We supply river-gauging instruments to water authorities and to builders of hydrometric stations, who put them into their own measuring sets. We need a small tethered boat that carries an acoustic Doppler current profiler from bank to bank. One person pulls it on a line from a bridge or cableway. It has no drive of its own.

The transducer is already chosen. Its body is 38 mm in diameter and 150 mm long, with a 40.6 mm head and a keyway that has to stay in line with the bow. It looks straight down, and its face must lie at least 30 mm under the surface. Please design the housing and electronics with it. They take 1.7 W at 12 V, must run for 12 hours, be sealed to IP67 and send data ashore by radio. Crews must be able to change the cells on the bank without tools, using a type that any shop sells. Allow 3 kg for the whole instrument.

The boat will work in currents up to 3 m/s, with up to 75 N in the tow line. It must hold its heading, survive snags and stony landings, and stand all day in the sun. Ready to launch it should weigh under 12 kg and measure no more than 1.4 m by 0.9 m. Our crews carry 1/4-20 UNC screws, so use that thread on the hulls.

We expect to sell 150 a year. It is a middle-priced product: cost matters, but a lost day on the river costs the customer more. Our maker is a small plastics and metal workshop. The budget covers one large mould and no injection tools, and there is one welder.

**Design reasoning**

**Keeping the beams upright**

The boat is a platform for four sound beams, so roll and trim matter more than speed. I budget 7 kg for the boat and 2 kg for the instrument, which is 9 litres of displacement.

A single slim hull, 1,190 mm long and 140 mm wide, has a metacentre only 1.19 × 0.14³ / 12 / 0.009 = 0.03 m above its centre of buoyancy. The instrument case stands 177 mm above the keel, so that hull rolls over. A broad hull, 1.2 m by 0.4 m, is stable but floats only 19 mm deep, and the face needs 30 mm. Two slim hulls are stable and deep enough, but the transducer then hangs between them in open water, where branches reach it.

I choose three slim hulls. The outriggers' centre lines lie 335 mm to each side. With a waterplane of about 0.12 m² each, they put the metacentre near 2 × 0.12 × 0.335² / 0.009 = 3 m. The transducer sits in a well through the middle hull.

**One mould, three hulls**

The budget allows one large mould, so all three hulls come from it: 450 mouldings a year. Injection or blow moulding would need tools we can't have, and hand-laid glass fibre would need too many hours. Rotational moulding in polyethylene suits the number and takes knocks from stones. It asks for an even wall, here 3.2 mm, and round edges, here 8 mm.

Each hull has four 1/4-20 inserts in a raised deck, 102 mm across and 264 mm along. A 13 mm aluminium rod, threaded at both ends, runs right through the stern as a fin pivot. With a thread on each side, either outrigger fits either side. The middle hull gets its 67 mm well hole afterwards, cut in a jig that locates on the rear inserts. A welded liner closes the hull round it. A breather plug in each deck stops sun and cold water from straining the hull.

Polyethylene grows far more than aluminium. Over the 264 mm between the inserts, 30 K makes about 1 mm of difference. The rear bar therefore has slots 10 mm long, which give a 6.35 mm screw 1.8 mm each way.

**Frame and tow line**

Two long bars cross all three hulls, and two short ones tie them into a rectangle. They are 25.4 × 12.7 mm aluminium tube with a 3.2 mm wall, sawn, drilled, welded and anodised. Solid bar of that size would add about 0.25 kg to each long bar.

A tow point at the bow is the obvious choice. But with the line 27° above the water, a 75 N pull lifts with 34 N. At the bow tip, about 0.53 m ahead of the front bar's eyes, that adds 18 N m of bow-up trim and tilts the beams. One eye in the middle of the front bar would run the line into the transducer's cable. So I use two eyes, 696 mm apart on the front bar, with a rope bridle to one carabiner.

When the line leads to one side, one leg takes everything. If all 75 N pulled upward, the bar would see 75 × 297 = 22 N m at the middle hull's screw. That gives 49 MPa across the hole, on top of an estimated 150 MPa from the screw's clamp, where 6061-T6 yields at about 275. At the weld it is about 25 MPa, where the softened metal yields at about 110. If the line leads fully sideways, 75 N at 20 mm from the bar puts about 140 MPa in the thread of the eye bolt, if its nut is slack and its shoulder takes none of it. Stainless 316 yields at about 200.

**Fins that give way**

The fins sit at the stern, some 600 mm behind the eyes, so the boat trails from its line like a weathervane. They reach 75 mm below the keel. Fixed fins would carry the boat's weight at every landing, so these turn on a pivot.

A return spring would bring a fin back after a snag, but adds a stop and a part that weeds can jam. I use friction. A disc spring presses the fin on the hull with an estimated 620 N, which holds 620 × 0.15 × (8 + 6 mm) = 1.3 N m. The stream at 3 m/s pushes on the fin's edge with 4.5 kPa × 8 × 98 mm = 3.5 N, or 0.36 N m about the pivot. In slack water a snag of about 9 N at the tip turns it up. At 3 m/s the stream helps, and (1.3 − 0.36) / 0.151 = 6 N is enough. The fin turns on the shank of a shoulder washer and not on the screw, so the screw stays tight.

The fins are routed from 8 mm acetal. A 50 N side knock at the tip gives 50 MPa across the pivot hole. At 6 mm it would be 90 MPa, beyond yield.

**Holding the transducer in a narrow well**

A 5 mm aluminium plate, laser-cut, carries the case between the bars and reaches 152 mm ahead of the front bar to hold the clamp. It is located by its two flat-head screws at the rear, as the well is. From there to the well is 430 mm, which grows 430 × 30 × 0.00018 = 2.3 mm in 30 K before the plate's own growth is taken off. The 54 mm clamp has 3.5 mm all round in the 61 mm bore.

A split collar needs a screw from the side, where there is no room. Grub screws would bear on a potted body at points. So an acetal sleeve ends in four fingers, and three screws from below draw a tapered ring over them. The ring stretches about 0.1 mm. It doesn't let go by itself, so two set screws in it jack it off. A pin in the sleeve runs in the keyway. The face sits 1 mm inside the well.

On its keels alone the boat would have only that 1 mm between the face and a pointed stone. So a runner of 6 mm polyethylene is welded on each side of the well, and reaches 12 mm below the keel. The two are 74 mm apart, so a round stone touches the face only if it is less than (37² + 13²) / 13 = 118 mm across. The sound beams stay within about 25 mm of the well's axis at that depth, and the runners begin at 37 mm. Their ends are raked, so that branches slide off. At 3 m/s they add about 4.5 kPa × 2 × 6 × 40 mm = 2 N of drag. Ashore the boat rests on them and on its sterns, about 1° bow up.

**Dry electronics, quick cells**

The 1.7 W draws 0.14 A at 12 V, or 1.7 Ah in 12 hours. Eight AA cells give 12 V and hold about 2 Ah or more at that rate. Board and holder side by side need 166 mm, and the case is 153 mm across inside. I put the cells above the board, on a sealed tray. Crews then don't touch the board when the lid is off, and a leaking cell doesn't reach the electronics. The supplies are linear, since switching noise would reach the receivers; that wastes some of the battery.

The case is milled from an ABS block, because an injection tool is ruled out. Four thumb screws hold the acetal lid on a sponge cord. They are captive, so lid, sun shield and screws come off together. The case's wall is plastic, which lets the radio out at the sides; upward the cells' steel cans shade it, so its range to a bridge needs a trial of its own. One cable runs from the case's nose in an arch to the transducer, with enough slack for its 22 mm of upward slide.

**Bought parts, assembly and service**

Inserts (but not the pivot rods), screws, rope, eyes, carabiner, handles, seals, breathers, holder, connectors and transducer are bought.

The hulls are moulded over their inserts, then the liner is welded in and trimmed, and the runners are fitted to the hull's bottom and welded on beside it. The frame is drilled, welded and anodised. The clamp is built up with the transducer and screwed to the plate. Frame and plate go on the middle hull, then the bridle, outriggers, fins and finished case. Eight screws free both outriggers. The transducer is reset from below, ashore.

**Check against the brief**

- Size within 1.4 m by 0.9 m: met. About 1,190 mm long, 1,236 mm with the fins down and about 1,305 mm at the worst point of a fin's swing, and 810 mm wide.
- Mass under 12 kg: 9 kg budgeted and about 10 kg by estimate, to be weighed. Rotational moulding varies in wall, and the hulls are the largest share.
- Tow pull of 75 N: met by calculation in bar, weld and eye.
- 3 kg instrument: its 2 kg is a budget, to be weighed. The plate's strength is met: 30 N midway between the bars gives about 10 MPa in its side rails, against 275 at yield.
- Face 30 mm deep: about 40 mm at rest by estimate. A full tow pull, with 34 N of it upward, lifts the boat by 34 / (9,810 × 0.36) = 10 mm, which leaves nothing to spare. A steeper line at full pull lifts more, and by this sum the face then misses 30 mm. The transducer must sit lower in its clamp, with the runners deeper by as much, or the boat carry ballast; how much has to be worked out, with the trim, and then tested afloat.
- Heading and behaviour at 3 m/s: to be tested.
- 12 hours: not shown. 2 Ah / 0.14 A gives 14 hours, but near the end the cells give only about 9 V, and the transducer's drivers run straight from them. The lowest voltage they work at has to be settled, and the run tested with cold cells.
- IP67 and radio range: to be tested.
- Cells without tools, and 1/4-20 on the hulls: met.
- Keyway in line with the bow: met, with 0.1 mm of play on each side of the pin.
- One large mould and no injection tools: met.
- Snags, stony landings and days in the sun: to be tested. A landing on a stone whose point stands more than 13 mm up between the runners is not met.
- One welder: not shown. Four frame joints, a liner and two runners per boat, 150 times a year, have to be turned into hours.
- Cost: not costed, and to be priced before release. The milled case is the piece I would look at first.

Besides the face's depth and the running time, three weak spots remain. A fin that has kicked up stays up until someone lowers it. The heading has to hold after a snag too, so before release it must be tried with one fin up and with both; if the boat then sheers, the fins need a return spring and a stop, at the risk of weeds in them. A fin's friction depends on a wet plastic face and needs a trial. A stone whose point stands more than 13 mm up between the runners can still reach the transducer's face, and the model has no other guard there. Before release the runners must go deeper; how far has to be worked out against their drag and the beams, and proven in trial landings.

design.py (build123d, millimetres) builds the pieces and their assembly, and ends with product, the parts list, where each made piece names the folder of its shop programs. Its other words: bodies: what moves as one, the first standing still; joins: how the copies of a body hold; joints: a tree, each at 0 in the pose drawn; after: joints that move first; holds_by: the pair that keeps a setting, or hand, or load; lifted: off the floor for this move; stops: copies that meet at the end of a range; cables: drawn only; order: each copy with the way it comes from, and how far; show: about six seconds of the product at work; comes_out: pulls right out; slack: loose by nature, but captive; in_place: wound, tied or threaded where it sits; carries: the load of its use; yearly: how many are made in a year; spec: the ratings, loads, sizes and flows of such a product; tools: tool points with their payload; balances: it walks, flies, swims or balances. Part 1 of 2:

FILE: design.py
"""A tethered trimaran that carries a small Doppler current profiler. The bow points to +x, port is +y."""

import functools
import math

from build123d import *


# Threads: major diameter, pitch
QUARTER = (6.35, 1.27)  # 1/4-20 UNC
NO_8 = (4.17, 0.794)  # 8-32 UNC
NO_6 = (3.5, 0.794)  # 6-32 UNC
QUARTER_HOLE, QUARTER_CLOSE, NO_8_HOLE, NO_6_HOLE = 7.2, 6.5, 4.5, 3.7
HULL_SLOT = 10  # takes up the hulls' shrinkage and their growth in the sun
SINK_FLOAT = 1  # each rear countersink of the plate is drawn out so far athwartships, for the same reason
QUARTER_CORE, NO_8_CORE, NO_6_CORE, TAP_ROOM = 5.1, 3.4, 2.7, 2
M12_FINE, M12_CORE = (12, 1), 11
M5, M5_CORE, M5_HOLE, M4_HOLE, M4_SINK, M3_HOLE = (5, 0.8), 4.2, 5.5, 4.5, 9, 3.6
SINK_ANGLE, QUARTER_SINK, NO_8_SINK = 82, 12.9, 8.4  # ASME B18.3 flat heads
INCH = 25.4
WASHER_T, FENDER_T, NUT_H = 1.3, 1.3, 8.2
# Every 1/4-20 screw and nut is tightened to 2.5 N m above the torque that its patch or nylon insert takes before the head seats (0.6 to 2 N m when new), and so clamps with 2 kN

# Hull: one mould makes all three. Its origin is the keel at the transom.
HULL_LENGTH, HULL_WALL, HULL_EDGE = 1190, 3.2, 8
OUTRIGGER_Y = 335
DECK_H = 155
# The deck line from the transom forward: x, height, radius of the corner
DECK_LINE = ((0, 92, 9), (246, 102, 25), (272, DECK_H, 12), (729, DECK_H, 12), (755, 120, 12), (1230, 125, 0))
# Control points of a waterline: share of its length, half beam where the bow is full, and where it is fine
WATERLINE = ((-0.01, 60, 60), (0.2, 74, 73), (0.48, 73, 82), (0.7, 68, 59), (0.88, 63, 31), (0.97, 52, 19), (1, 26, 15), (1, 0, 0))
# Control waterlines from the keel up: height, stem, share of the beam
LINES = ((0, 970, 0.3, 0.6), (0, 1020, 0.5, 0.8), (13, 1085, 1, 1.1), (10, 1085, 1.06, 1.15), (20, 1085, 0.96, 1.2),
         (58, 1142, 0.99, 0.75), (110, 1215, 1, -0.25), (160, 1204, 1, -0.1))
REAR_X, BAR_PITCH, INSERT_Y = 366, 264, 51
FRONT_X = REAR_X + BAR_PITCH
INSERT_D, INSERT_L, INSERT_THREAD, BOSS_FLARE = 13, 16, 14, 1
PIVOT_X, PIVOT_Y, PIVOT_H, PIVOT_TOE = 66, 63.3, 76, 2.4  # flush with the side, and square to it
# The fin's insert runs right through the stern, so a side knock of 50 N at the fin's tip reaches the two sides as 60 N in their own plane.
# It is knurled in the middle only, and the cooling hull draws in along its smooth ends; the melt sleeves it from side to side
PIVOT_KNURL = 40
VENT_X, VENT_D = 518, 10
PLUG_D, PLUG_BARB, PLUG_NECK = 11.2, 12.4, 4  # the rubber is squeezed in the vent, and its barb clears the thickest wall
PLUG_BORE, PLUG_PORT = 4, 1.2  # it breathes through a membrane, so that sun and cold water don't strain the hull
# The well is cut from the rear inserts, which locate the plate; it leaves the clamp 3.5 all round, and 30 K of sun take 2.3 of that
WELL_X, WELL_D, WELL_BORE, WELL_H, WELL_RIM_D, WELL_RIM_H = 796, 67, 61, 120.8, 72, 1.5
# A runner on each side of the well keeps stones off the transducer, clear of its beams. Its root is cut to the hull's bottom, and the weld fills the fit
RUNNER_Y, RUNNER_T, RUNNER_L, RUNNER_DEPTH, RUNNER_ROOT, RUNNER_FIT = 37, 6, 60, 12, 50, 0.02

# Fin, about its pivot: x, height
FIN_T, FIN_EAR, FIN_DEPTH, FIN_EDGE = 8, 12, 151, 1.5  # faced to 0.05; a knock of 50 N at the tip gives about 50 MPa in the ear
FIN_BORE, FIN_PLAY, SHOULDER_D, SHOULDER_T, SHOULDER_EDGE = 10, 0.1, 14, 1.5, 0.3
DISC_D, DISC_BORE, DISC_T, DISC_FREE, DISC_SET = 20, 10.2, 0.8, 1.35, 1  # EN 16983 B 20
SHANK_L = FIN_T + DISC_SET
FIN_STOWED = 180
FIN_LINE = ((FIN_EAR, -58, 60), (-48, -FIN_DEPTH, 20), (-106, -FIN_DEPTH, 10), (-112, -31, 6), (-FIN_EAR, -17, 18))

# Frame of 1 x 1/2 x 1/8 in tube; the clamp of a hull screw gives 150 MPa in its wall
BAR_W, BAR_H, BAR_R, BAR_WALL = 25.4, 12.7, 1, 3.2
LONG_BAR, SHORT_BAR = 795, BAR_PITCH - BAR_W
BAR_EDGE = 0.5  # the long bars' ends lie open to the hand, and are chamfered all round
SHORT_BAR_Y, SPARE_Y, EYE_Y, HANDLE_X, BAR_SINK = 137, 103, 348, 70, 1.5
EYE_H = BAR_H / 2  # the eyes' shanks pass through the hollow, and shoulder and nut seat evenly on the flats
FRAME_X = REAR_X + BAR_PITCH / 2
HULL_HOLES_Y = [y + side * INSERT_Y for y in (-OUTRIGGER_Y, 0, OUTRIGGER_Y) for side in (-1, 1)]
BAR_HOLES_Y = sorted([*HULL_HOLES_Y, -SPARE_Y, SPARE_Y])

# Instrument plate, in the boat's x and y
PLATE_T, PLATE_AFT, PLATE_Y, PLATE_SHOULDER, PLATE_R = 5, 290, 104, 644, 6
WINDOW_Y, SLOT_X, NOSE_WINDOW_X, NOSE_WINDOW_Y = 74, (317, 353), 757, 17
NOSE_Y, NOTCH_D = 29, 39
CASE_X, CASE_BOLT_X, CASE_BOLT_Y = 451, 46, 91
CASE_HOLES = [(CASE_X + k * CASE_BOLT_X, side * CASE_BOLT_Y) for k in (-3, -1, 1) for side in (-1, 1)]

SLEEVE_D, SLEEVE_BORE, SLEEVE_L, COLLAR_D, COLLAR_L = 54, 38.3, 106, 60, 27
MOUNT_R, MOUNT_ANGLES, MOUNT_DEPTH = 24.6, (108, 180, 252), 11
TENSION_R, TENSION_ANGLES, TENSION_L, TENSION_DEPTH, RELEASE_ANGLES = 23.7, (60, 180, 300), 1.25 * INCH, 16, (90, 270)
RING_GAP, RING_L, RING_BORE, RING_EDGE = 4, 17, 38.6, 0.3
# The sleeve ends in four fingers, which the ring closes. The ring is acetal too, so cold water tightens it
COLLET_D, COLLET_L, COLLET_TAPER = 41.8, 14, 1 / 10  # cone of 1 in 10
# The tension screws are snugged to 0.2 N m, which stretches the ring about 0.1 wherever it comes to lie on the cone. Its lip stands clear of the fingers' tips,
# so the screws take up scatter and creep; the lip only stops a ring that is overtightened, and a gap stays even then
RING_STRETCH, RING_TAKE_UP = 0.1, 2
RING_LIP = RING_GAP + RING_L - COLLET_L - RING_TAKE_UP
COLLET_SLOT, COLLET_SLOTS, COLLET_TURN, COLLET_RAMP, TIP_EDGE = 8, 4, 45, 2, 0.2
COLLET_GRIP = 0.04  # the fingers' bore is so much under the transducer, which stays put while the ring is slack
RING_SLACK = 2 * NO_6[1]  # two turns of the tension screws
RELEASE_L = 5 / 8 * INCH  # the taper holds by itself; the two screws that jack it off are headless and stay sunk in the ring, whose tapped acetal grips them
KEY_D, KEY_L, KEY_H, KEY_FIT = 3, 10, 14, 0.1
CHAMFER = 0.5

# Transducer
PROBE_D, PROBE_L, HEAD_D, HEAD_L, BEAM_ANGLE = 38, 150, 40.6, 16, 20
NECK_D, NECK_L, SHOULDER_L, BOOT_L, BOOT_RIBS = 24, 4, 10, 30, (14, 19, 24)
PROBE_RECESS = 1  # its face lies just inside the well, so the boat is set down without raising it

# Electronics case, about the middle of its underside
CASE_R, CASE_H, CASE_WALL, CASE_FLOOR, CASE_BLEND, CASE_EDGE = 83, 124, 6.5, 5, 8.5, 1
LOBE, LOBE_TIP, LOBE_W, LOBE_R, NOSE_X, NOSE_HALF, NOSE_R = 62, 95, 22, 4, 135, 38, 6
ROOM_R, PAD_W, PAD_BLEND = 20, 12, 11  # inside: the nose's corners, and the pads under the board
SEAL_D, GROOVE_W, GROOVE_DEPTH = 3, 4, 2.1  # sponge cord, squeezed 30% with 0.2 N/mm in a groove of the rim that it fills to 84%
LID_T, LID_LAP, SPIGOT_H, SPIGOT_PLAY, LID_EDGE = 10, 1.5, 2, 0.5, 2
BOSS_D, BOSS_H, SHIELD_T, SHIELD_LAP, PEAK_X = 12, 4, 3, 6, 149
# A thumb screw is wound through the tapped boss, and its waist then slides there: lid, shield and screws come off as one
THUMB_D, THUMB_H, THUMB_WAIST, THUMB_THREAD = 12, 10, 3.8, 8
THUMB_L = SHIELD_T + BOSS_H + LID_T + THUMB_THREAD
# The four thumb screws alone hold the lid. A spine and a cross rib under it keep its nose on the seal: it lifts 0.09 when new and 0.18 after creep, of 0.9 squeeze
RIB_W, RIB_H, RIB_BLEND, SPINE_X, CROSS_X, CROSS_L = 10, 21, 8.5, (-50, 122), 52, 100
FOOT_T, FOOT_L, FOOT_IN, FOOT_R = 4, 146, 51, 4
SOCKET_H, SOCKET_D, PANEL_X, PANEL_D, SWITCH_H, LAMP_H = 26, 16, 92, 8, 56, (36, 56)
BREATHER_H, BREATHER_L, BREATHER_D = 96, 7, 16  # a membrane to port, tightened to 0.7 N m, lets damp and the cells' gas out of their bay and keeps pressure off the lid
# Socket, switch and lamps go in from inside and take their nuts outside; a flat on each bush keeps it from turning
BUSH_PLAY, BUSH_FLAT, BUSH_CORNER, SOCKET_FLANGE, PANEL_FLANGE = 0.2, 1 / 16, 2.2, 22, 13  # the flat as a share of the diameter
GASKET_T, GASKET_SET = 1, 0.8  # under each flange, free and squeezed
BUSH_FOOT = -CASE_WALL - GASKET_SET
SOCKET_IN, SOCKET_OUT, PANEL_IN, PANEL_OUT, FLANGE_T, PLUG_L = 18, 4, 18, 3, 2, 70  # from the outside of the wall
LOBES = [(a * LOBE, b * LOBE) for a in (-1, 1) for b in (-1, 1)]
# Heat-set inserts: thread, hole, length; their holes are deeper by INSERT_ROOM
CASE_INSERT, SMALL_INSERT, BOARD_INSERT, INSERT_ROOM = (5, 6, 10), (4, 5, 8), (3, 4, 5), 2
# Board, cell tray and cells
BOARD_L, BOARD_W, BOARD_T, BOARD_R, BOARD_H, BOARD_HOLE = 124, 108, 1.6, 22, 12, 3.2
POST = 45
POSTS = [(a * POST, b * POST) for a in (-1, 1) for b in (-1, 1)]
CONNECTORS = {"cells": (22, -48), "switch": (33, -48), "transducer": (56, 0), "lamps": (30, 48)}
XH_PITCH, PH_PITCH = 2.5, 2  # JST plugs: the switch has a PH and the rest XH, so no two leads can be swapped
# The tray shuts the cells' bay off from the board: a sponge channel on its edge presses on the wall all round, and the cells' leads pass a grommet in the nose, clear of the board
STANDOFF_L, TRAY_T, TRAY_GAP, CHANNEL_BACK, CHANNEL_LEG, CHANNEL_T = 55, 3, 1.4, 2, 3.5, 1
GROMMET_X, GROMMET_HOLE, GROMMET_D, GROMMET_BARB, GROMMET_BORE, GROMMET_LIP = 98, 10, 14, 11.4, 3.1, 2
TRAY_H = BOARD_H + BOARD_T + STANDOFF_L
CELL_D, CELL_L, CELL_BAY, CELL_PITCH, HOLDER_FLOOR = 14.3, 50.3, 14.7, 15.5, 2.5  # IEC LR6
CELLS_X = [(k - 3.5) * CELL_PITCH for k in range(8)]
HOLDER_L, HOLDER_H = 8 * CELL_PITCH + 3, 14
HOLDER_SCREWS = [(CELLS_X[1], 0), (CELLS_X[6], 0)]
STUDS, STUD_H, STUD_BARB, CLIP_T = ((-6.35, 5.8), (6.35, 8.4)), 3, 0.3, 6  # IEC 6LR61 press studs, unlike in size: place and diameter

# Bridle
EYE_R, EYE_WIRE, EYE_OUT, EYE_SHANK = 8.7, 4.8, 13, 1.5 * INCH  # eye of 1/2 by 7/8 in
ROPE_D, THIMBLE_R, LOOP_R, LOOP_L, SWAGE_L, TAIL_L = 3, 4.5, 6.5, 24, 13, 20
HOOK_WIRE, HOOK_R, HOOK_TIP_R, HOOK_L = 8, 16, 10, 46  # DIN 5299, 8 x 80
APEX = Vector(1103, 70, 546)
SLACK_START, SLACK_BIGHT = Vector(10, -4, 0.3), Vector(962, 197, 277)
EYE_BEARING = 32  # where round its eye a thimble lies
SLACK_BEARING, SLACK_DROOP = 44, 50  # where round the carabiner the port thimble lies, and how far it hangs down

# Strap handle
STRAP_W, STRAP_T, GRIP_L, GRIP_Y, GRIP_Z, GRIP_SAG = 25, 2, 80, -42, -41, 6

# Heights over the tips of the fins
KEEL = FIN_DEPTH - PIVOT_H
DECK = KEEL + DECK_H
EYE_Z, BAR_TOP = DECK + EYE_H, DECK + BAR_H
PLATE_TOP = BAR_TOP + PLATE_T
CASE_Z = PLATE_TOP + FOOT_T
SLEEVE_Z = BAR_TOP - SLEEVE_L
RING_Z = SLEEVE_Z - RING_GAP - RING_L
PROBE_Z = KEEL + PROBE_RECESS

FLIP = Rot(180, 0, 0)
UP, DOWN = (Align.CENTER, Align.CENTER, Align.MIN), (Align.CENTER, Align.CENTER, Align.MAX)


def polar(radius, angles):
    return [(radius * math.cos(math.radians(a)), radius * math.sin(math.radians(a))) for a in angles]


def corner(sketch, x, y):
    return sketch.vertices().sort_by_distance((x, y, 0))[0]


def turned(profile):
    """A body of revolution about z through (radius, z) points."""
    with BuildPart() as part:
        with BuildSketch(Plane.XZ):
            Polygon(*profile, align=None)
        revolve(axis=Axis.Z)
    return part.part


def tube(bore, outside, length):
    return turned([(bore / 2, 0), (outside / 2, 0), (outside / 2, length), (bore / 2, length)])


# ---------------------------------------------------------------- hulls

INSERT_SEATS = [Pos(x, side * INSERT_Y, DECK_H) for x in (REAR_X, FRONT_X) for side in (-1, 1)]
PIVOT = Pos(PIVOT_X, 0, PIVOT_H)
PIVOT_ENDS = [Pos(0, side * PIVOT_Y, 0) * Rot(0, 0, side * PIVOT_TOE) * Rot(-90 * side, 0, 0) for side in (-1, 1)]  # starboard, port; z points out


def fair_body():
    """Sides, flared bow and bottom: two mirrored patches, closed by flats."""
    net = [[(share * stem, beam * (full + (fine - full) * fineness), z) for share, full, fine in WATERLINE] for z, stem, beam, fineness in LINES]
    net = [[(-10, *row[0][1:]), *row[1:]] for row in net]
    port = Face.make_bezier_surface(net)
    sides = [port, port.mirror(Plane.XZ)]
    rims = sides[0].edges() + sides[1].edges()
    low, high = (Edge.make_line((x, y, z), (x, -y, z)) for x, y, z in (net[0][0], net[-1][0]))
    keel = Face(Wire([*rims.group_by(Axis.Z)[0], low]))
    top = Face(Wire([*rims.group_by(Axis.Z)[-1], high]))
    aft = Face(Wire([*rims.group_by(Axis.X)[0], low, high]))
    return Solid(Shell([*sides, keel, top, aft]))


@functools.cache
def hull_skin():
    body = fair_body()
    with BuildPart() as skin:
        add(body)
        with BuildSketch(Plane.XZ) as profile:
            Polygon((0, -30), (DECK_LINE[-1][0], -30), *[(x, z) for x, z, _ in reversed(DECK_LINE)], align=None)
            for x, z, radius in DECK_LINE[:-1]:
                fillet(corner(profile, x, z), radius)
        extrude(amount=100, both=True, mode=Mode.INTERSECT)
        decks = [f for f in skin.faces() if f.geom_type in (GeomType.PLANE, GeomType.CYLINDER) and f.center().Z > 20]
        fillet([e for e in skin.edges() if sum(e in f.edges() for f in decks) == 1], HULL_EDGE)
    return skin.part


def insert_profile():
    """The outside of an insert from its closed end up."""
    r = INSERT_D / 2
    return [(0, -INSERT_L), (r - 1, -INSERT_L), (r, 1 - INSERT_L)]


@functools.cache
def hull_cavity():
    """The room in the mould: the skin less the five inserts that stand in it."""
    seat = turned([*insert_profile(), (INSERT_D / 2, 3), (0, 3)])
    with BuildPart() as cavity:
        add(hull_skin())
        with Locations(*INSERT_SEATS):
            add(seat, mode=Mode.SUBTRACT)
        with Locations(PIVOT):
            Cylinder(INSERT_D / 2, 3 * PIVOT_Y, rotation=(90, 0, 0), mode=Mode.SUBTRACT)
    return cavity.part


@functools.cache
def hull_moulding():
    # The melt wraps each insert one wall thick, and flares where it joins the skin
    r, tip, root = INSERT_D / 2 + HULL_WALL, -INSERT_L - HULL_WALL, -HULL_WALL - BOSS_FLARE
    with BuildPart() as boss:
        with BuildSketch(Plane.XZ) as section:
            Polygon((0, 0), (0, tip), (r, tip), (r, root), (r - root, 0), align=None)
            fillet(corner(section, r, tip), HULL_WALL + 1.5)
        revolve(axis=Axis.Z)
    sleeve = turned([(0, -PIVOT_Y), (r - root, -PIVOT_Y), (r, -PIVOT_Y - root), (r, PIVOT_Y + root), (r - root, PIVOT_Y), (0, PIVOT_Y)])
    with BuildPart() as air:
        add(hull_skin())
        offset(amount=-HULL_WALL, kind=Kind.INTERSECTION)
        with Locations(*INSERT_SEATS):
            add(boss.part, mode=Mode.SUBTRACT)
        with Locations(PIVOT * Rot(90, 0, 180)):
            add(sleeve, mode=Mode.SUBTRACT)
    cavity = hull_cavity()
    with BuildPart() as hull:
        add(cavity)
        add(air.part, mode=Mode.SUBTRACT)
        with Locations((VENT_X, 0, DECK_H)):
            Cylinder(VENT_D / 2, 4 * HULL_WALL, mode=Mode.SUBTRACT)
    return hull.part


def make_outrigger():
    return hull_moulding()


def make_centre_hull():
    moulding = hull_moulding()
    with BuildPart() as hull:
        add(moulding)
        with Locations((WELL_X, 0, -5)):
            Cylinder(WELL_D / 2, DECK_H, align=UP, mode=Mode.SUBTRACT)
    return hull.part


def make_well_liner():
    """Its lower end is trimmed flush with the hull's bottom, so that the stream passes the transducer unbroken."""
    skin = Pos(-WELL_X, 0, 0) * hull_skin()
    with BuildPart() as proud:
        Cylinder(WELL_RIM_D / 2, WELL_H / 2)
        add(skin, mode=Mode.SUBTRACT)
    with BuildPart() as liner:
        Cylinder(WELL_D / 2, WELL_H, align=UP)
        with Locations((0, 0, WELL_H)):
            Cylinder(WELL_RIM_D / 2, WELL_RIM_H, align=UP)
        chamfer(liner.edges().sort_by(Axis.Z)[-1], CHAMFER)
        Hole(WELL_BORE / 2)
        chamfer(liner.faces().sort_by(Axis.Z)[-1].inner_wires()[0].edges(), 2 * CHAMFER)
        add(proud.part, mode=Mode.SUBTRACT)
    return liner.part


def make_runner(side):
    """Starboard (-1) or port (1), in the hull's place; its ends are raked at 45 degrees, so that snags slide off."""
    skin = Pos(0, 0, -RUNNER_FIT) * hull_skin()
    foot, root = RUNNER_L / 2, RUNNER_L / 2 + RUNNER_DEPTH + RUNNER_ROOT
    with BuildPart() as runner:
        with BuildSketch(Plane.XZ.offset(-side * RUNNER_Y)):
            with Locations((WELL_X, 0)):
                Polygon((-foot, -RUNNER_DEPTH), (foot, -RUNNER_DEPTH), (root, RUNNER_ROOT), (-root, RUNNER_ROOT), align=None)
        extrude(amount=-side * RUNNER_T)
        add(skin, mode=Mode.SUBTRACT)
    return runner.part


def make_hull_insert():
    return turned([*insert_profile(), (INSERT_D / 2, 0), (QUARTER[0] / 2, 0), (QUARTER[0] / 2, -INSERT_THREAD), (0, -INSERT_THREAD)])


def make_pivot_insert():
    with BuildPart() as insert:
        Cylinder(INSERT_D / 2, 3 * PIVOT_Y, rotation=(90, 0, 0))
        for end in PIVOT_ENDS:
            split(bisect_by=Plane(end), keep=Keep.BOTTOM)
        with Locations(*PIVOT_ENDS):
            Cylinder(QUARTER[0] / 2, INSERT_THREAD, align=DOWN, mode=Mode.SUBTRACT)
            Cylinder(QUARTER_CORE / 2, INSERT_THREAD + TAP_ROOM, align=DOWN, mode=Mode.SUBTRACT)
    return insert.part


def make_deck_plug():
    r, barb = PLUG_D / 2, PLUG_BARB / 2
    with BuildPart() as plug:
        add(turned([(0, 0), (PLUG_BORE / 2, 0), (PLUG_BORE / 2, -9), (VENT_D / 2 - 1, -9), (barb, -PLUG_NECK - 0.7), (barb, -PLUG_NECK), (r, -PLUG_NECK), (r, 0),
                    (8.5, 0), (8.5, 2), (7, 3), (0, 3.5)]))
        # The membrane lies between the bore and the ports under the cap
        with Locations((0, 0, 1)):
            Cylinder(PLUG_PORT / 2, 2 * PLUG_BARB, rotation=(90, 0, 0), mode=Mode.SUBTRACT)
    return plug.part


# ---------------------------------------------------------------- fins

def fin_outline():
    with BuildSketch() as outline:
        Polygon((-FIN_EAR, 0), *[(x, y) for x, y, _ in reversed(FIN_LINE)], (FIN_EAR, 0), align=None)
        for x, y, radius in FIN_LINE:
            fillet(corner(outline, x, y), radius)
        Circle(FIN_EAR)
    return outline.sketch


def make_fin():
    outline = fin_outline()
    with BuildPart() as fin:
        extrude(outline, FIN_T, dir=(0, 0, 1))
        fillet(fin.faces().filter_by(Axis.Z).edges(), FIN_EDGE)
        Hole(FIN_BORE / 2)
    return fin.part


def make_shoulder_washer():
    bore, shank, flange, top, c = QUARTER_CLOSE / 2, (FIN_BORE - FIN_PLAY) / 2, SHOULDER_D / 2, SHANK_L + SHOULDER_T, SHOULDER_EDGE
    return turned([(bore, 0), (shank - c, 0), (shank, c), (shank, SHANK_L), (flange, SHANK_L), (flange, top - c), (flange - c, top), (bore, top)])


def make_disc_spring():
    """At its free height, hanging from its inner edge."""
    bore, rim, dish = DISC_BORE / 2, DISC_D / 2, DISC_FREE - DISC_T
    return turned([(bore, 0), (bore, -DISC_T), (rim, -DISC_FREE), (rim, -dish)])


# ---------------------------------------------------------------- frame and plate

def bar(length, holes=()):
    """A tube along y that lies on z = 0, with screw holes through its flats."""
    with BuildPart() as part:
        with BuildSketch(Plane.XZ):
            with Locations((0, BAR_H / 2)):
                RectangleRounded(BAR_W, BAR_H, BAR_R)
                Rectangle(BAR_W - 2 * BAR_WALL, BAR_H - 2 * BAR_WALL, mode=Mode.SUBTRACT)
        extrude(amount=length / 2, both=True)
        for y in holes:
            with Locations((0, y, 0)):
                Hole(QUARTER_HOLE / 2)
    return part.part


def long_bar(holes=()):
    blank = bar(LONG_BAR, holes)
    with BuildPart() as part:
        add(blank)
        ends = part.faces().sort_by(Axis.Y)
        chamfer(ends[0].outer_wire().edges() + ends[-1].outer_wire().edges(), BAR_EDGE)
    return part.part


def make_front_bar():
    blank = long_bar(BAR_HOLES_Y)
    with BuildPart() as part:
        add(blank)
        with Locations(*[Pos(0, side * EYE_Y, EYE_H) * Rot(0, 90, 0) for side in (-1, 1)]):
            Hole(QUARTER_CLOSE / 2)
    return part.part


def make_rear_bar():
    blank = long_bar()
    with BuildPart() as part:
        add(blank)
        with BuildSketch():
            with Locations(*[(0, y) for y in BAR_HOLES_Y]):
                SlotOverall(HULL_SLOT, QUARTER_HOLE)
        extrude(amount=BAR_H, mode=Mode.SUBTRACT)
        rims = part.faces().sort_by(Axis.Z)[-1].inner_wires().sort_by_distance((0, 0, BAR_H))
        chamfer(rims[0].edges() + rims[1].edges(), BAR_SINK)
    return part.part


def make_short_bar():
    return bar(SHORT_BAR, (-HANDLE_X, HANDLE_X))


MOUNT_HOLES = [(WELL_X + x, y) for x, y in polar(MOUNT_R, MOUNT_ANGLES)]


def plate_outline():
    with BuildSketch() as outline:
        half = [(PLATE_AFT, PLATE_Y), (PLATE_SHOULDER, PLATE_Y), (WELL_X - 1.5, NOSE_Y)]
        Polygon(*[(x, -y) for x, y in half], *reversed(half), align=None)
        fillet(outline.vertices(), PLATE_R)
        with Locations((WELL_X, 0)):
            Circle(NOTCH_D / 2, mode=Mode.SUBTRACT)
        fillet([corner(outline, WELL_X, side * NOTCH_D / 2) for side in (-1, 1)], 2)
        with BuildSketch(mode=Mode.SUBTRACT) as windows:
            for x0, x1, y1 in ((*SLOT_X, WINDOW_Y), (REAR_X + BAR_W / 2, FRONT_X - BAR_W / 2, WINDOW_Y), (FRONT_X + BAR_W / 2, NOSE_WINDOW_X, NOSE_WINDOW_Y)):
                Polygon((x0, -WINDOW_Y), (x1, -y1), (x1, y1), (x0, WINDOW_Y), align=None)
            fillet(windows.vertices(), PLATE_R)
    return outline.sketch


def rear_slots(width):
    with BuildSketch(Plane.XY.offset(PLATE_T)) as slots:
        with Locations(*[(REAR_X, side * INSERT_Y) for side in (-1, 1)]):
            SlotCenterToCenter(SINK_FLOAT, width, rotation=90)
    return slots.sketch


def make_instrument_plate():
    outline, holes, sinks = plate_outline(), rear_slots(QUARTER_HOLE), rear_slots(QUARTER_SINK)
    with BuildPart() as plate:
        extrude(outline, PLATE_T, dir=(0, 0, 1))
        with Locations(*CASE_HOLES):
            Hole(QUARTER_HOLE / 2)
        with BuildSketch():
            with Locations(*[(FRONT_X, side * INSERT_Y) for side in (-1, 1)]):
                SlotOverall(HULL_SLOT, QUARTER_HOLE)
        extrude(amount=PLATE_T, mode=Mode.SUBTRACT)
        extrude(holes, PLATE_T, dir=(0, 0, -1), mode=Mode.SUBTRACT)
        extrude(sinks, -sink_depth(QUARTER[0], QUARTER_SINK), taper=SINK_ANGLE / 2, mode=Mode.SUBTRACT)
        with Locations(*[(x, y, PLATE_T) for x, y in MOUNT_HOLES]):
            CounterSinkHole(NO_8_HOLE / 2, NO_8_SINK / 2, counter_sink_angle=SINK_ANGLE)
    return plate.part


def make_strap_handle():
    """Webbing that lies on the bar at each end and hangs over its -y edge, with a rubber grip that sags."""
    edge, bend = -BAR_W / 2 - 1, 3
    drop = edge - bend - STRAP_T / 2
    grip = Edge.make_three_point_arc((-GRIP_L / 2, GRIP_Y, GRIP_Z), (0, GRIP_Y, GRIP_Z - GRIP_SAG), (GRIP_L / 2, GRIP_Y, GRIP_Z))
    path = Edge.make_bezier((HANDLE_X, drop, -bend), (HANDLE_X, drop, -24), grip @ 0.95 + grip % 0.95 * 30, grip @ 0.95)
    bands = []
    for k in range(9):
        twist = math.pi / 2 * (1 - math.cos(math.pi * k / 8)) / 2
        along, across = path % (k / 8), Vector(math.cos(twist), math.sin(twist), 0)
        bands.append(Face.make_rect(STRAP_W, STRAP_T, Plane(path @ (k / 8), across - along * across.dot(along), along)))
    with BuildPart() as handle:
        with BuildSketch(Plane.YZ.offset(HANDLE_X - STRAP_W / 2)):
            with Locations((edge, -bend)):
                Circle(bend + STRAP_T)
                Circle(bend, mode=Mode.SUBTRACT)
                Rectangle(10, 10, align=(Align.MAX, Align.MIN), mode=Mode.INTERSECT)
            with Locations((edge, 0)):
                Rectangle(BAR_W, STRAP_T, align=Align.MIN)
        extrude(amount=STRAP_W)
        with Locations((HANDLE_X, 0)):
            Hole(QUARTER_HOLE / 2)
        loft(bands)
        mirror(about=Plane.YZ)
        with BuildSketch(Plane(grip @ 0, (0, 1, 0), grip % 0)):
            SlotOverall(STRAP_W + 4, 6)
        sweep(path=grip)
    return handle.part


# ---------------------------------------------------------------- clamp and transducer

def cone_r(down):
    """The radius of the fingers' cone, so far under the sleeve's shoulder."""
    return (COLLET_D - down * COLLET_TAPER) / 2


def taper_r(down):
    """The radius of the ring's taper there. The transducer spreads the fingers, and that gives the rest of the ring's stretch."""
    return cone_r(down) - (RING_STRETCH - COLLET_GRIP) / 2


def make_clamp_sleeve():
    r, bore, grip, collar, c = SLEEVE_D / 2, SLEEVE_BORE / 2, (PROBE_D - COLLET_GRIP) / 2, COLLAR_D / 2, CHAMFER
    with BuildPart() as sleeve:
        with BuildSketch(Plane.XZ):
            Polygon((grip + RING_EDGE, -COLLET_L), (cone_r(COLLET_L) - TIP_EDGE, -COLLET_L), (cone_r(COLLET_L - TIP_EDGE), TIP_EDGE - COLLET_L), (cone_r(0), 0), (r - c, 0), (r, c),
                    (r, SLEEVE_L - COLLAR_L), (collar - c, SLEEVE_L - COLLAR_L), (collar, SLEEVE_L - COLLAR_L + c),
                    (collar, SLEEVE_L - c), (collar - c, SLEEVE_L), (bore + c, SLEEVE_L), (bore, SLEEVE_L - c),
                    (bore, COLLET_RAMP - RING_GAP), (grip, -RING_GAP), (grip, RING_EDGE - COLLET_L), align=None)
        revolve(axis=Axis.Z)
        with PolarLocations(grip, COLLET_SLOTS, COLLET_TURN):
            Box(COLLET_SLOT, COLLET_SLOT, COLLET_L, align=DOWN, mode=Mode.SUBTRACT)
        with Locations(*[(x, y, SLEEVE_L) for x, y in polar(MOUNT_R, MOUNT_ANGLES)]):
            Cylinder(NO_8[0] / 2, MOUNT_DEPTH, align=DOWN, mode=Mode.SUBTRACT)
            Cylinder(NO_8_CORE / 2, MOUNT_DEPTH + TAP_ROOM, align=DOWN, mode=Mode.SUBTRACT)
        with Locations(*polar(TENSION_R, TENSION_ANGLES)):
            Cylinder(NO_6[0] / 2, TENSION_DEPTH, align=UP, mode=Mode.SUBTRACT)
            Cylinder(NO_6_CORE / 2, TENSION_DEPTH + TAP_ROOM, align=UP, mode=Mode.SUBTRACT)
        with Locations(Pos(0, 0, KEY_H) * Rot(0, 90, 0)):
            Cylinder((KEY_D - KEY_FIT) / 2, SLEEVE_D, align=UP, mode=Mode.SUBTRACT)
    return sleeve.part


def make_clamp_ring():
    r, bore, c, floor = SLEEVE_D / 2, RING_BORE / 2, CHAMFER, taper_r(COLLET_L + RING_TAKE_UP)
    with BuildPart() as ring:
        with BuildSketch(Plane.XZ):
            Polygon((bore + RING_EDGE, 0), (r - RING_EDGE, 0), (r, RING_EDGE), (r, RING_L - c), (r - c, RING_L), (taper_r(RING_GAP), RING_L),
                    (floor, RING_LIP), (bore, RING_LIP), (bore, RING_EDGE), align=None)
        revolve(axis=Axis.Z)
        with Locations(*polar(TENSION_R, TENSION_ANGLES)):
            Hole(NO_6_HOLE / 2)
        # The release screws run in these holes: they bear on the sleeve's shoulder and draw the ring off the fingers
        with Locations(*polar(TENSION_R, RELEASE_ANGLES)):
            Hole(NO_6[0] / 2)
    return ring.part


def make_transducer():
    r, head, slope = PROBE_D / 2, HEAD_D / 2, math.tan(math.radians(BEAM_ANGLE))
    with BuildPart() as probe:
        with BuildSketch(Plane.XZ):
            Polygon((0, 0), (4, 0), (head, (head - 4) * slope), (head, HEAD_L), (r, HEAD_L), (r, PROBE_L - NECK_L - SHOULDER_L),
                    (NECK_D / 2, PROBE_L - NECK_L), (NECK_D / 2, PROBE_L), (0, PROBE_L), align=None)
        revolve(axis=Axis.Z)
        # Four ceramics, each looking 20 degrees outward
        with Locations(*[Rot(0, 0, 45 + 90 * k) * Pos(12, 0, 8 * slope + 0.8) * Rot(0, -BEAM_ANGLE, 0) for k in range(4)]):
            Cylinder(6.5, 3, align=DOWN, mode=Mode.SUBTRACT)
        # The keyway keeps the beams in line with the bow
        with Locations((SLEEVE_D / 2 - KEY_L - 0.3, 0, HEAD_L + 12)):
            Box(5, KEY_D + 0.2, PROBE_L, align=(Align.MIN, Align.CENTER, Align.MIN), mode=Mode.SUBTRACT)
    return probe.part


def make_cable_boot():
    with BuildPart() as boot:
        add(turned([(0, 0), (8, 0), (8, 8), (6, 10), (4.5, BOOT_L), (0, BOOT_L)]))
        with Locations(*[(0, 0, z) for z in BOOT_RIBS]):
            add(tube(8.4, 14, 1.5), mode=Mode.SUBTRACT)
    return boot.part


# ---------------------------------------------------------------- electronics case

def case_outline(grow=0.0, lobes=False, nose_x=NOSE_X, nose_r=NOSE_R):
    """The drum with its nose, seen from above; drawn too large and shrunk, which blends its hollows."""
    with BuildSketch() as outline:
        Circle(CASE_R + CASE_BLEND)
        RectangleRounded(nose_x + CASE_BLEND, 2 * (NOSE_HALF + CASE_BLEND), nose_r + CASE_BLEND, align=(Align.MIN, Align.CENTER))
        if lobes:
            with PolarLocations(LOBE_TIP + CASE_BLEND, 4, 45):
                RectangleRounded(LOBE_TIP / 2, LOBE_W + 2 * CASE_BLEND, LOBE_R + CASE_BLEND, align=(Align.MAX, Align.CENTER))
        offset(amount=grow - CASE_BLEND)
    return outline.sketch


def room_outline(grow=0.0):
    """The inside of the wall, with rounder corners for the cutter and the seals."""
    return case_outline(grow - CASE_WALL, nose_r=ROOM_R + CASE_WALL)


def floor_outline():
    """The room less the board's four pads; drawn too small and grown, which blends them into the wall."""
    room = room_outline(-PAD_BLEND)
    with BuildSketch() as outline:
        add(room)
        with PolarLocations(math.hypot(POST, POST) - PAD_W / 2 - PAD_BLEND, 4, 45):
            SlotOverall(CASE_R, PAD_W + 2 * PAD_BLEND, align=(Align.MIN, Align.CENTER), mode=Mode.SUBTRACT)
        offset(amount=PAD_BLEND)
    return outline.sketch


def groove_flanks():
    """Inner and outer, about the middle of the rim."""
    return [room_outline((CASE_WALL + side * GROOVE_W) / 2) for side in (-1, 1)]


def bush_outline(d, play=0.0):
    """A panel bush with its flat; with play, its hole, whose corners a cutter leaves round."""
    with BuildSketch() as outline:
        Circle((d + play) / 2)
        with Locations((d / 2 - d * BUSH_FLAT + play / 2, 0)):
            Rectangle(d, d, align=(Align.MIN, Align.CENTER), mode=Mode.SUBTRACT)
        if play:
            fillet(outline.vertices(), BUSH_CORNER)
    return outline.sketch


def wall_seat(x, y, z, turn):
    """A place on the outside of the nose's wall, z pointing out and x down."""
    return Pos(x, y, z) * Rot(0, 0, turn) * Rot(0, 90, 0)


SOCKET_SEAT = wall_seat(NOSE_X, 0, SOCKET_H, 0)
# The switch to starboard; the two lamps to port
PANEL_SEATS = [wall_seat(PANEL_X, -NOSE_HALF, SWITCH_H, -90), *(wall_seat(PANEL_X, NOSE_HALF, z, 90) for z in LAMP_H)]
BREATHER_SEAT = wall_seat(PANEL_X, NOSE_HALF, BREATHER_H, 90)
BUSHES = [(SOCKET_SEAT, SOCKET_D), *((seat, PANEL_D) for seat in PANEL_SEATS)]
# Each kind of insert with its places, z pointing out
CASE_INSERTS = [(CASE_INSERT, [Pos(x, y, CASE_H) for x, y in LOBES]),
                (SMALL_INSERT, [Pos(x, y, 0) * FLIP for x, y in LOBES]),
                (BOARD_INSERT, [Pos(x, y, BOARD_H) for x, y in POSTS])]


def make_case():
    outline, room, floor, (inner, outer) = case_outline(lobes=True), room_outline(), floor_outline(), groove_flanks()
    holes = [seat * bush_outline(d, BUSH_PLAY) for seat, d in BUSHES]
    with BuildPart() as case:
        extrude(outline, CASE_H)
        chamfer(case.faces().sort_by(Axis.Z)[0].edges(), CASE_EDGE)
        extrude(Pos(0, 0, BOARD_H) * room, CASE_H, mode=Mode.SUBTRACT)
        extrude(Pos(0, 0, CASE_FLOOR) * floor, BOARD_H - CASE_FLOOR, mode=Mode.SUBTRACT)
        extrude(Pos(0, 0, CASE_H) * (outer - inner), -GROOVE_DEPTH, mode=Mode.SUBTRACT)
        for hole in holes:
            extrude(hole, -CASE_WALL, mode=Mode.SUBTRACT)
        with Locations(BREATHER_SEAT):
            Hole(M12_FINE[0] / 2, 2 * CASE_WALL)
        for (_, bore, length), places in CASE_INSERTS:
            with Locations(*places):
                Cylinder(bore / 2, length + INSERT_ROOM, align=DOWN, mode=Mode.SUBTRACT)
    return case.part


def make_lid_seal():
    path = room_outline(CASE_WALL / 2).wire()
    with BuildPart() as seal:
        with BuildSketch(Plane(path @ 0, z_dir=path % 0)):
            Circle(SEAL_D / 2)
        sweep(path=path)
    return seal.part


def lid_outlines():
    """Edge and spigot."""
    return case_outline(LID_LAP, lobes=True), room_outline(-SPIGOT_PLAY)


def rib_outline():
    aft, fore = SPINE_X
    with BuildSketch() as outline:
        with Locations(((aft + fore) / 2, 0)):
            SlotOverall(fore - aft, RIB_W)
        with Locations((CROSS_X, 0)):
            SlotOverall(CROSS_L, RIB_W, rotation=90)
        fillet(outline.vertices().sort_by_distance((CROSS_X, 0, 0))[:4], RIB_BLEND)
    return outline.sketch


def make_lid():
    (edge, spigot), ribs = lid_outlines(), rib_outline()
    with BuildPart() as lid:
        extrude(edge, LID_T)
        fillet(lid.faces().sort_by(Axis.Z)[-1].edges(), LID_EDGE)
        extrude(spigot, -SPIGOT_H)
        chamfer(lid.faces().sort_by(Axis.Z)[0].edges(), CHAMFER)
        extrude(ribs, -RIB_H)
        with Locations(*LOBES):
            Cylinder(BOSS_D / 2, LID_T + BOSS_H, align=UP)
            Hole(M5[0] / 2)
            Cylinder(M5_HOLE / 2, THUMB_THREAD, align=UP, mode=Mode.SUBTRACT)
    return lid.part


def make_sun_shield():
    outline = case_outline(SHIELD_LAP, True, PEAK_X - SHIELD_LAP, 3)
    with BuildPart() as shield:
        extrude(outline, SHIELD_T)
        with Locations(*LOBES):
            Hole(M5_HOLE / 2)
    return shield.part


def make_case_foot():
    with BuildPart() as foot:
        with BuildSketch():
            with Locations((0, FOOT_IN)):
                RectangleRounded(FOOT_L, PLATE_Y - FOOT_IN, FOOT_R, align=(Align.CENTER, Align.MIN))
        extrude(amount=FOOT_T)
        # The screws lie flush, so the case seats on the plate's aft holes as well
        with Locations(*[Pos(side * LOBE, LOBE) * FLIP for side in (-1, 1)]):
            CounterSinkHole(M4_HOLE / 2, M4_SINK / 2, counter_sink_angle=90)
        with Locations((-CASE_BOLT_X, CASE_BOLT_Y), (CASE_BOLT_X, CASE_BOLT_Y)):
            Hole(QUARTER_HOLE / 2)
    return foot.part


def make_board():
    with BuildPart() as board:
        with BuildSketch():
            RectangleRounded(BOARD_L, BOARD_W, BOARD_R)
        extrude(amount=BOARD_T)
        with Locations(*POSTS):
            Hole(BOARD_HOLE / 2)
    return board.part


def make_cell_tray():
    outline = room_outline(-TRAY_GAP)
    with BuildPart() as tray:
        extrude(outline, TRAY_T)
        with Locations(*POSTS, *HOLDER_SCREWS):
            Hole(M3_HOLE / 2)
        with Locations((GROMMET_X, 0)):
            Hole(GROMMET_HOLE / 2)
    return tray.part


def make_tray_seal():
    """Its back is drawn free; the wall squeezes it by 30%."""
    back, groove, legs = (room_outline(out - TRAY_GAP) for out in (CHANNEL_BACK, 0, -CHANNEL_LEG))
    with BuildPart() as seal:
        extrude(Pos(0, 0, -CHANNEL_T) * (back - legs), TRAY_T + 2 * CHANNEL_T)
        fillet([e for face in seal.faces().filter_by(Axis.Z) for e in face.outer_wire().edges()], CHANNEL_BACK - CHAMFER)
        extrude(groove, TRAY_T, mode=Mode.SUBTRACT)
    return seal.part


def make_grommet():
    bore, neck, barb, rim, top = GROMMET_BORE / 2, GROMMET_HOLE / 2, GROMMET_BARB / 2, GROMMET_D / 2, TRAY_T + GROMMET_LIP
    return turned([(bore, -GROMMET_LIP), (neck - CHAMFER, -GROMMET_LIP), (barb, -CHAMFER), (barb, 0), (neck, 0), (neck, TRAY_T), (rim, TRAY_T), (rim, TRAY_T + CHAMFER), (neck, top), (bore, top)])


def make_breather():
    r, head = M12_FINE[0] / 2, 5.7
    with BuildPart() as breather:
        with BuildSketch():
            RegularPolygon(BREATHER_D / 2, 6, major_radius=False)
        extrude(amount=head - 2)
        Cylinder(BREATHER_D / 2 - 1, head, align=UP)
        fillet(breather.edges().sort_by(Axis.Z)[-1], 1)
        Cylinder(r, BREATHER_L, align=DOWN)
        Cylinder(r - 2.5, BREATHER_L, align=DOWN, mode=Mode.SUBTRACT)
        # The membrane lies between the bore and the ports under the cap
        with Locations(*[Pos(0, 0, 2) * Rot(90, turn, 0) for turn in (0, 60, 120)]):
            Cylinder(PLUG_PORT / 2, 2 * BREATHER_D, mode=Mode.SUBTRACT)
    return breather.part


CLIP_SEAT = Pos(HOLDER_L / 2, 0, HOLDER_H / 2) * Rot(0, 90, 0)


def press_studs():
    return [Pos(0, y) * turned([(0, 0), (d / 2 - STUD_BARB, 0), (d / 2 - STUD_BARB, 1), (d / 2, 2), (d / 2 - STUD_BARB, STUD_H), (0, STUD_H)]) for y, d in STUDS]


def make_cell_clip():
    studs = press_studs()
    with BuildPart() as clip:
        with BuildSketch():
            SlotOverall(26, 12, rotation=90)
        extrude(amount=CLIP_T)
        add(studs, mode=Mode.SUBTRACT)
    return clip.part


def make_cell_holder():
    studs = press_studs()
    with BuildPart() as holder:
        Box(HOLDER_L, CELL_L + 8, HOLDER_H, align=UP)
        add([CLIP_SEAT * stud for stud in studs])
        with Locations(*[(x, 0, HOLDER_FLOOR + CELL_BAY / 2) for x in CELLS_X]):
            Cylinder(CELL_BAY / 2, CELL_L + 4, rotation=(90, 0, 0), mode=Mode.SUBTRACT)
            Box(CELL_D - 0.8, CELL_L + 4, CELL_D, align=UP, mode=Mode.SUBTRACT)
            with Locations(*[(0, side * (CELL_L / 2 + 1), 0) for side in (-1, 1)]):
                Cylinder(3, 2, rotation=(90, 0, 0))
        with Locations(*[(x, y, HOLDER_FLOOR) for x, y in HOLDER_SCREWS]):
            CounterSinkHole(M3_HOLE / 2, 6.72 / 2, counter_sink_angle=90)
    return holder.part


def make_cell():
    r = CELL_D / 2
    return turned([(0, 0), (r - 0.4, 0), (r, 0.5), (r, 48.6), (r - 0.4, 49.1), (2.55, 49.1), (2.55, CELL_L), (0, CELL_L)])


def panel_part(d, flange, inside, out, front):
    """Terminals, flange and flatted bush; front is the outline of what stands out beyond the bush."""
    section, back = bush_outline(d), BUSH_FOOT - FLANGE_T
    body = turned([(0, -inside), (d / 3, -inside), (d / 3, back), (flange / 2, back), (flange / 2, BUSH_FOOT), (0, BUSH_FOOT)])
    face = turned([(0, out), *front, (0, front[-1][1])])
    with BuildPart() as part:
        add([body, face])
        extrude(Pos(0, 0, BUSH_FOOT) * section, out - BUSH_FOOT)
    return part.part


def make_socket():
    return panel_part(SOCKET_D, SOCKET_FLANGE, SOCKET_IN, SOCKET_OUT, [(7, SOCKET_OUT), (7, SOCKET_OUT + 9)])


def make_cable_plug():
    with BuildPart() as plug:
        add(turned([(0, 9), (7, 9), (7, 0), (9.5, 0), (10.5, 1), (10.5, 17), (8.5, 19), (8.5, 41), (6, 47), (4.5, PLUG_L), (0, PLUG_L)]))
        with Locations((0, 0, 9)):
            with PolarLocations(11.2, 12):
                Cylinder(1.3, 12, mode=Mode.SUBTRACT)
    return plug.part


def make_dust_cap():
    with BuildPart() as cap:
        Cylinder(13, 18, align=UP)
        fillet(cap.edges().sort_by(Axis.Z)[-1], 4)
        Cylinder(7, 10, align=UP, mode=Mode.SUBTRACT)
        with Locations((0, 0, 18)):
            Cylinder(3.5, 1.5, align=UP)
    return cap.part


def make_switch():
    return panel_part(PANEL_D, PANEL_FLANGE, PANEL_IN, PANEL_OUT, [(3.2, PANEL_OUT), (3.2, PANEL_OUT + 2.5), (2.4, PANEL_OUT + 3.5)])


def make_lamp():
    return panel_part(PANEL_D, PANEL_FLANGE, PANEL_IN, PANEL_OUT, [(2.5, PANEL_OUT), (2.2, PANEL_OUT + 1.2), (1, PANEL_OUT + 2)])


# ---------------------------------------------------------------- bridle

(BEARING_X, BEARING_Y), = polar(EYE_R, [EYE_BEARING])
SWING_X, SWING_Z = FRONT_X + BAR_W / 2 + EYE_OUT + BEARING_X, EYE_Z + 1.8
EYE_POINTS = [Vector(SWING_X, side * (EYE_Y - BEARING_Y), SWING_Z) for side in (-1, 1)]
TAUT = (EYE_POINTS[0] - APEX).normalized()
HOOK_NORMAL = TAUT.cross(Vector(0, 0, 1)).cross(TAUT).normalized()
HOOK = Plane(APEX, -TAUT, HOOK_NORMAL).location
HOOK_SEATS = [HOOK * Rot(0, 0, 180 - bearing) * Pos(HOOK_R, 0, 0) for bearing in (0, SLACK_BEARING)]
# Each loop's x runs along its rope and its z along the wire that it goes round
EYE_LOOPS = [Plane(point, way, way.cross(Vector(0, 0, 1))).location for point, way in zip(EYE_POINTS, (-TAUT, SLACK_START))]
HOOK_LOOPS = [seat * Rot(0, droop, 0) * Rot(90, 0, 0) * Pos(THIMBLE_R - HOOK_WIRE / 2 - 0.05, 0, 0) for seat, droop in zip(HOOK_SEATS, (0, SLACK_DROOP))]
LOOPS = [loop for pair in zip(EYE_LOOPS, HOOK_LOOPS) for loop in pair]
STRAND_Y, SWAGE_X = ROPE_D / 2 + 0.05, LOOP_L + 3
LOOP_SLOPE = math.degrees(math.asin(LOOP_R / math.hypot(LOOP_L, STRAND_Y)) - math.atan2(STRAND_Y, LOOP_L))


def make_eye_bolt():
    with BuildPart() as eye:
        add(turned([(0, -EYE_SHANK), (QUARTER[0] / 2 - 0.6, -EYE_SHANK), (QUARTER[0] / 2, 0.6 - EYE_SHANK), (QUARTER[0] / 2, 0), (5.5, 0), (5.5, 2), (3, 4), (0, 4)]))
        with Locations((0, 0, EYE_OUT)):
            Torus(EYE_R, EYE_WIRE / 2, rotation=(0, 90, 0))
    return eye.part


def rope_line(ends, bight):
    """From one tail round its loop, along the leg, and round the other loop to its tail."""
    (tx, ty), = polar(LOOP_R, [90 - LOOP_SLOPE])
    with BuildLine() as loop:
        FilletPolyline((LOOP_L + TAIL_L, -STRAND_Y), (LOOP_L, -STRAND_Y), (tx, -ty), radius=10)
        ThreePointArc((tx, -ty), (-LOOP_R, 0), (tx, ty))
        FilletPolyline((tx, ty), (LOOP_L, STRAND_Y), (LOOP_L + TAIL_L + 2, STRAND_Y), radius=10)
    a, b = (Plane(end * Pos(LOOP_L + TAIL_L + 2, STRAND_Y)) for end in ends)
    span = Edge.make_spline([a.origin, *bight, b.origin], [a.x_dir, -b.x_dir]) if bight else Edge.make_line(a.origin, b.origin)
    return Wire([*(ends[0] * loop.line).edges(), span, *(ends[1] * loop.line).edges()])

def make_bridle_leg(ends, *bight):
    line = rope_line(ends, bight)
    with BuildPart() as rope:
        with BuildSketch(Plane(line @ 0, z_dir=line % 0)):
            Circle(ROPE_D / 2)
        sweep(path=line)
    return rope.part


def make_starboard_leg():
    return make_bridle_leg(LOOPS[:2])


def make_port_leg():
    return make_bridle_leg(LOOPS[2:], SLACK_BIGHT)


def make_thimble():
    """A grooved teardrop whose two legs meet at its point."""
    (tx, ty), = polar(LOOP_R, [90 - LOOP_SLOPE])
    (dx, dy), = polar(LOOP_L - 2, [-LOOP_SLOPE])
    with BuildPart() as thimble:
        with BuildLine() as path:
            RadiusArc((-LOOP_R, 0), (tx, ty), LOOP_R)
            Line((tx, ty), (tx + dx, ty + dy))
        with BuildSketch(Plane((-LOOP_R, 0, 0), x_dir=(1, 0, 0), z_dir=(0, 1, 0))):
            Circle(LOOP_R - THIMBLE_R)
            Circle(ROPE_D / 2, mode=Mode.SUBTRACT)
            Rectangle(ROPE_D, 2 * ROPE_D, align=(Align.MIN, Align.CENTER), mode=Mode.INTERSECT)
        sweep(path=path.wire())
        mirror(about=Plane.XZ)
    return thimble.part


def make_swage_sleeve():
    with BuildPart() as sleeve:
        with BuildSketch(Plane.YZ):
            SlotCenterToCenter(2 * STRAND_Y, ROPE_D + 3.4)
            with Locations((-STRAND_Y, 0), (STRAND_Y, 0)):
                Circle(ROPE_D / 2, mode=Mode.SUBTRACT)
            Rectangle(2 * STRAND_Y, ROPE_D / 2, mode=Mode.SUBTRACT)
        extrude(amount=SWAGE_L)
    return sleeve.part


def make_carabiner():
    slope = math.degrees(math.asin((HOOK_R - HOOK_TIP_R) / HOOK_L))
    (ax, ay), (bx, by) = (polar(r, [90 - slope])[0] for r in (HOOK_R, HOOK_TIP_R))
    with BuildPart() as hook:
        with BuildLine() as path:
            ThreePointArc((ax, -ay), (-HOOK_R, 0), (ax, ay))
            Line((ax, ay), (HOOK_L + bx, by))
            ThreePointArc((HOOK_L + bx, by), (HOOK_L + HOOK_TIP_R, 0), (HOOK_L + bx, -by))
            gate = Line((HOOK_L + bx, -by), (ax, -ay))
        with BuildSketch(Plane((-HOOK_R, 0, 0), z_dir=(0, 1, 0))):
            Circle(HOOK_WIRE / 2)
        sweep(path=path.wire())
        with Locations(Plane(gate @ 0.45, z_dir=gate % 0.5)):
            Cylinder(HOOK_WIRE / 2 + 1.5, 20)
    return hook.part


# ---------------------------------------------------------------- fasteners

def screw(d, length, head, key, top, start=0.0):
    """A socket screw: head is its outline from the shank up, top the height of its face."""
    blank = turned([(0, -length), (d / 2 - 0.1 * d, -length), (d / 2, 0.1 * d - length), (d / 2, -start), *head, (0, top)])
    with BuildPart() as part:
        add(blank)
        with BuildSketch(Plane.XY.offset(top)):
            RegularPolygon(key / 2, 6, major_radius=False)
        extrude(amount=-0.55 * key, mode=Mode.SUBTRACT)
    return part.part


def make_button_screw(d, length, across, high, key):
    r = across / 2
    return screw(d, length, [(r, 0), (r, 0.15 * high), (0.89 * r, 0.45 * high), (0.7 * r, 0.77 * high), (0.46 * r, high)], key, high)


def sink_depth(d, across, angle=SINK_ANGLE):
    return (across - d) / 2 / math.tan(math.radians(angle / 2))


def make_flat_screw(d, length, across, key, angle=SINK_ANGLE):
    return screw(d, length, [(across / 2, 0)], key, 0, sink_depth(d, across, angle))


def make_tension_screw():
    return screw(NO_6[0], TENSION_L, [(2.85, 0), (2.85, 3.2), (2.55, 3.5)], 7 / 64 * INCH, 3.5)


def make_release_screw():
    return screw(NO_6[0], RELEASE_L, [], INCH / 16, 0)


def make_thumb_screw():
    r, waist, head, top = M5[0] / 2, THUMB_WAIST / 2, THUMB_D / 2, THUMB_THREAD - THUMB_L
    with BuildPart() as part:
        add(turned([(0, -THUMB_L), (r - 0.5, -THUMB_L), (r, 0.5 - THUMB_L), (r, top - 0.5), (waist, top), (waist, 0),
                    (head, 0), (head, THUMB_H - 0.8), (head - 0.8, THUMB_H), (0, THUMB_H)]))
        with Locations((0, 0, 2)):
            with PolarLocations(head + 0.2, 18):
                Cylinder(0.6, THUMB_H - 2, align=UP, mode=Mode.SUBTRACT)
    return part.part


def make_nut(d, flats, high, collar=0.0):
    with BuildPart() as nut:
        with BuildSketch():
            RegularPolygon(flats / 2, 6, major_radius=False)
        extrude(amount=high - collar)
        if collar:
            Cylinder(flats / 2 - 0.3, high, align=UP)
            fillet(nut.edges().sort_by(Axis.Z)[-1], collar / 2)
        Hole(d / 2)
    return nut.part


def make_standoff():
    with BuildPart() as post:
        with BuildSketch():
            RegularPolygon(5.5 / 2, 6, major_radius=False)
        extrude(amount=STANDOFF_L)
        Cylinder(1.5, 6, align=DOWN)
        with Locations((0, 0, STANDOFF_L)):
            Hole(1.5, 8)
    return post.part


def make_heat_insert(d, outside, length):
    return turned([(d / 2, -length), (outside / 2, -length), (outside / 2, 0), (d / 2, 0)])


def make_key():
    r = KEY_D / 2
    return turned([(0, 0), (r - 0.3, 0), (r, 0.3), (r, KEY_L - 0.3), (r - 0.3, KEY_L), (0, KEY_L)])


# ---------------------------------------------------------------- places

HULLS = [Pos(0, y, KEEL) for y in (0, -OUTRIGGER_Y, OUTRIGGER_Y)]
PIVOTS = [HULLS[1] * PIVOT * PIVOT_ENDS[1], HULLS[2] * PIVOT * PIVOT_ENDS[0]]  # starboard, port; z points inboard
FINS = [PIVOTS[0] * Pos(0, 0, FIN_T) * FLIP, PIVOTS[1]]
CASE = Pos(CASE_X, 0, CASE_Z)
WELL = Pos(WELL_X, 0, 0)
HANDLE_BOLTS = [Pos(FRAME_X + a * HANDLE_X, b * SHORT_BAR_Y, BAR_TOP) for b in (-1, 1) for a in (-1, 1)]
CASE_BOLTS = [Pos(x, y, CASE_Z) for x, y in CASE_HOLES[2:]]
FRONT_BOLTS = [Pos(FRONT_X, side * INSERT_Y, PLATE_TOP) for side in (-1, 1)]
OUTRIGGER_BOLTS = [Pos(x, y, BAR_TOP) for y in HULL_HOLES_Y if abs(y) > INSERT_Y for x in (REAR_X, FRONT_X)]
EYES = [Pos(FRONT_X + BAR_W / 2, side * EYE_Y, EYE_Z) * Rot(0, 90, 0) for side in (-1, 1)]
DUST_CAP = (FRONT_X - 2, -76, PLATE_TOP)

if __name__ == "__main__":
    outrigger, insert, plug, fin, short_bar = make_outrigger(), make_hull_insert(), make_deck_plug(), make_fin(), make_short_bar()
    handle, eye, thimble, swage = make_strap_handle(), make_eye_bolt(), make_thimble(), make_swage_sleeve()
    foot, cell, lamp, standoff, thumb_screw = make_case_foot(), make_cell(), make_lamp(), make_standoff(), make_thumb_screw()
    short_screw, hull_screw, long_screw = (make_button_screw(QUARTER[0], inches * INCH, 11.1, 3.4, 5 / 32 * INCH) for inches in (0.75, 1, 1.25))
    flat_screw, mount_screw = make_flat_screw(QUARTER[0], INCH, QUARTER_SINK, 5 / 32 * INCH), make_flat_screw(NO_8[0], INCH / 2, NO_8_SINK, 3 / 32 * INCH)
    tension_screw, holder_screw = make_tension_screw(), make_flat_screw(3, 10, 6.72, 2, 90)
    foot_screw, tray_screw, release_screw = make_flat_screw(4, 12, 8.96, 2.5, 90), make_button_screw(3, 8, 5.7, 1.65, 2), make_release_screw()
    washer, fender_washer = tube(7.1, 15.9, WASHER_T), tube(7.1, INCH, FENDER_T)
    pivot_insert, shoulder_washer, disc_spring = make_pivot_insert(), make_shoulder_washer(), make_disc_spring()
    lock_nut, holder_nut, panel_nut = make_nut(QUARTER[0], 11.1, NUT_H, 2.4), make_nut(3, 5.5, 4, 1.2), make_nut(PANEL_D, 11, 2.5)
    case_insert, small_insert, board_insert = (make_heat_insert(*size) for size, _ in CASE_INSERTS)
    panel_seal = tube(PANEL_D, PANEL_FLANGE, GASKET_T)
    assembly = Compound(children=[
        HULLS[0] * make_centre_hull(),  # Centre hull-1
        *[place * outrigger for place in HULLS[1:]],  # Outrigger
        *[place * seat * insert for place in HULLS for seat in INSERT_SEATS],  # Hull insert
        *[place * PIVOT * pivot_insert for place in HULLS],  # Pivot insert
        *[place * Pos(VENT_X, 0, DECK_H) * plug for place in HULLS],  # Deck plug
        WELL * Pos(0, 0, KEEL) * make_well_liner(),  # Well liner-1
        HULLS[0] * make_runner(-1),  # Starboard runner-1
        HULLS[0] * make_runner(1),  # Port runner-1
        *[place * fin for place in FINS],  # Fin
        *[place * Pos(0, 0, SHANK_L) * disc_spring for place in PIVOTS],  # Disc spring
        *[place * shoulder_washer for place in PIVOTS],  # Shoulder washer
        *[place * Pos(0, 0, SHANK_L + SHOULDER_T) * short_screw for place in PIVOTS],  # Fin screw
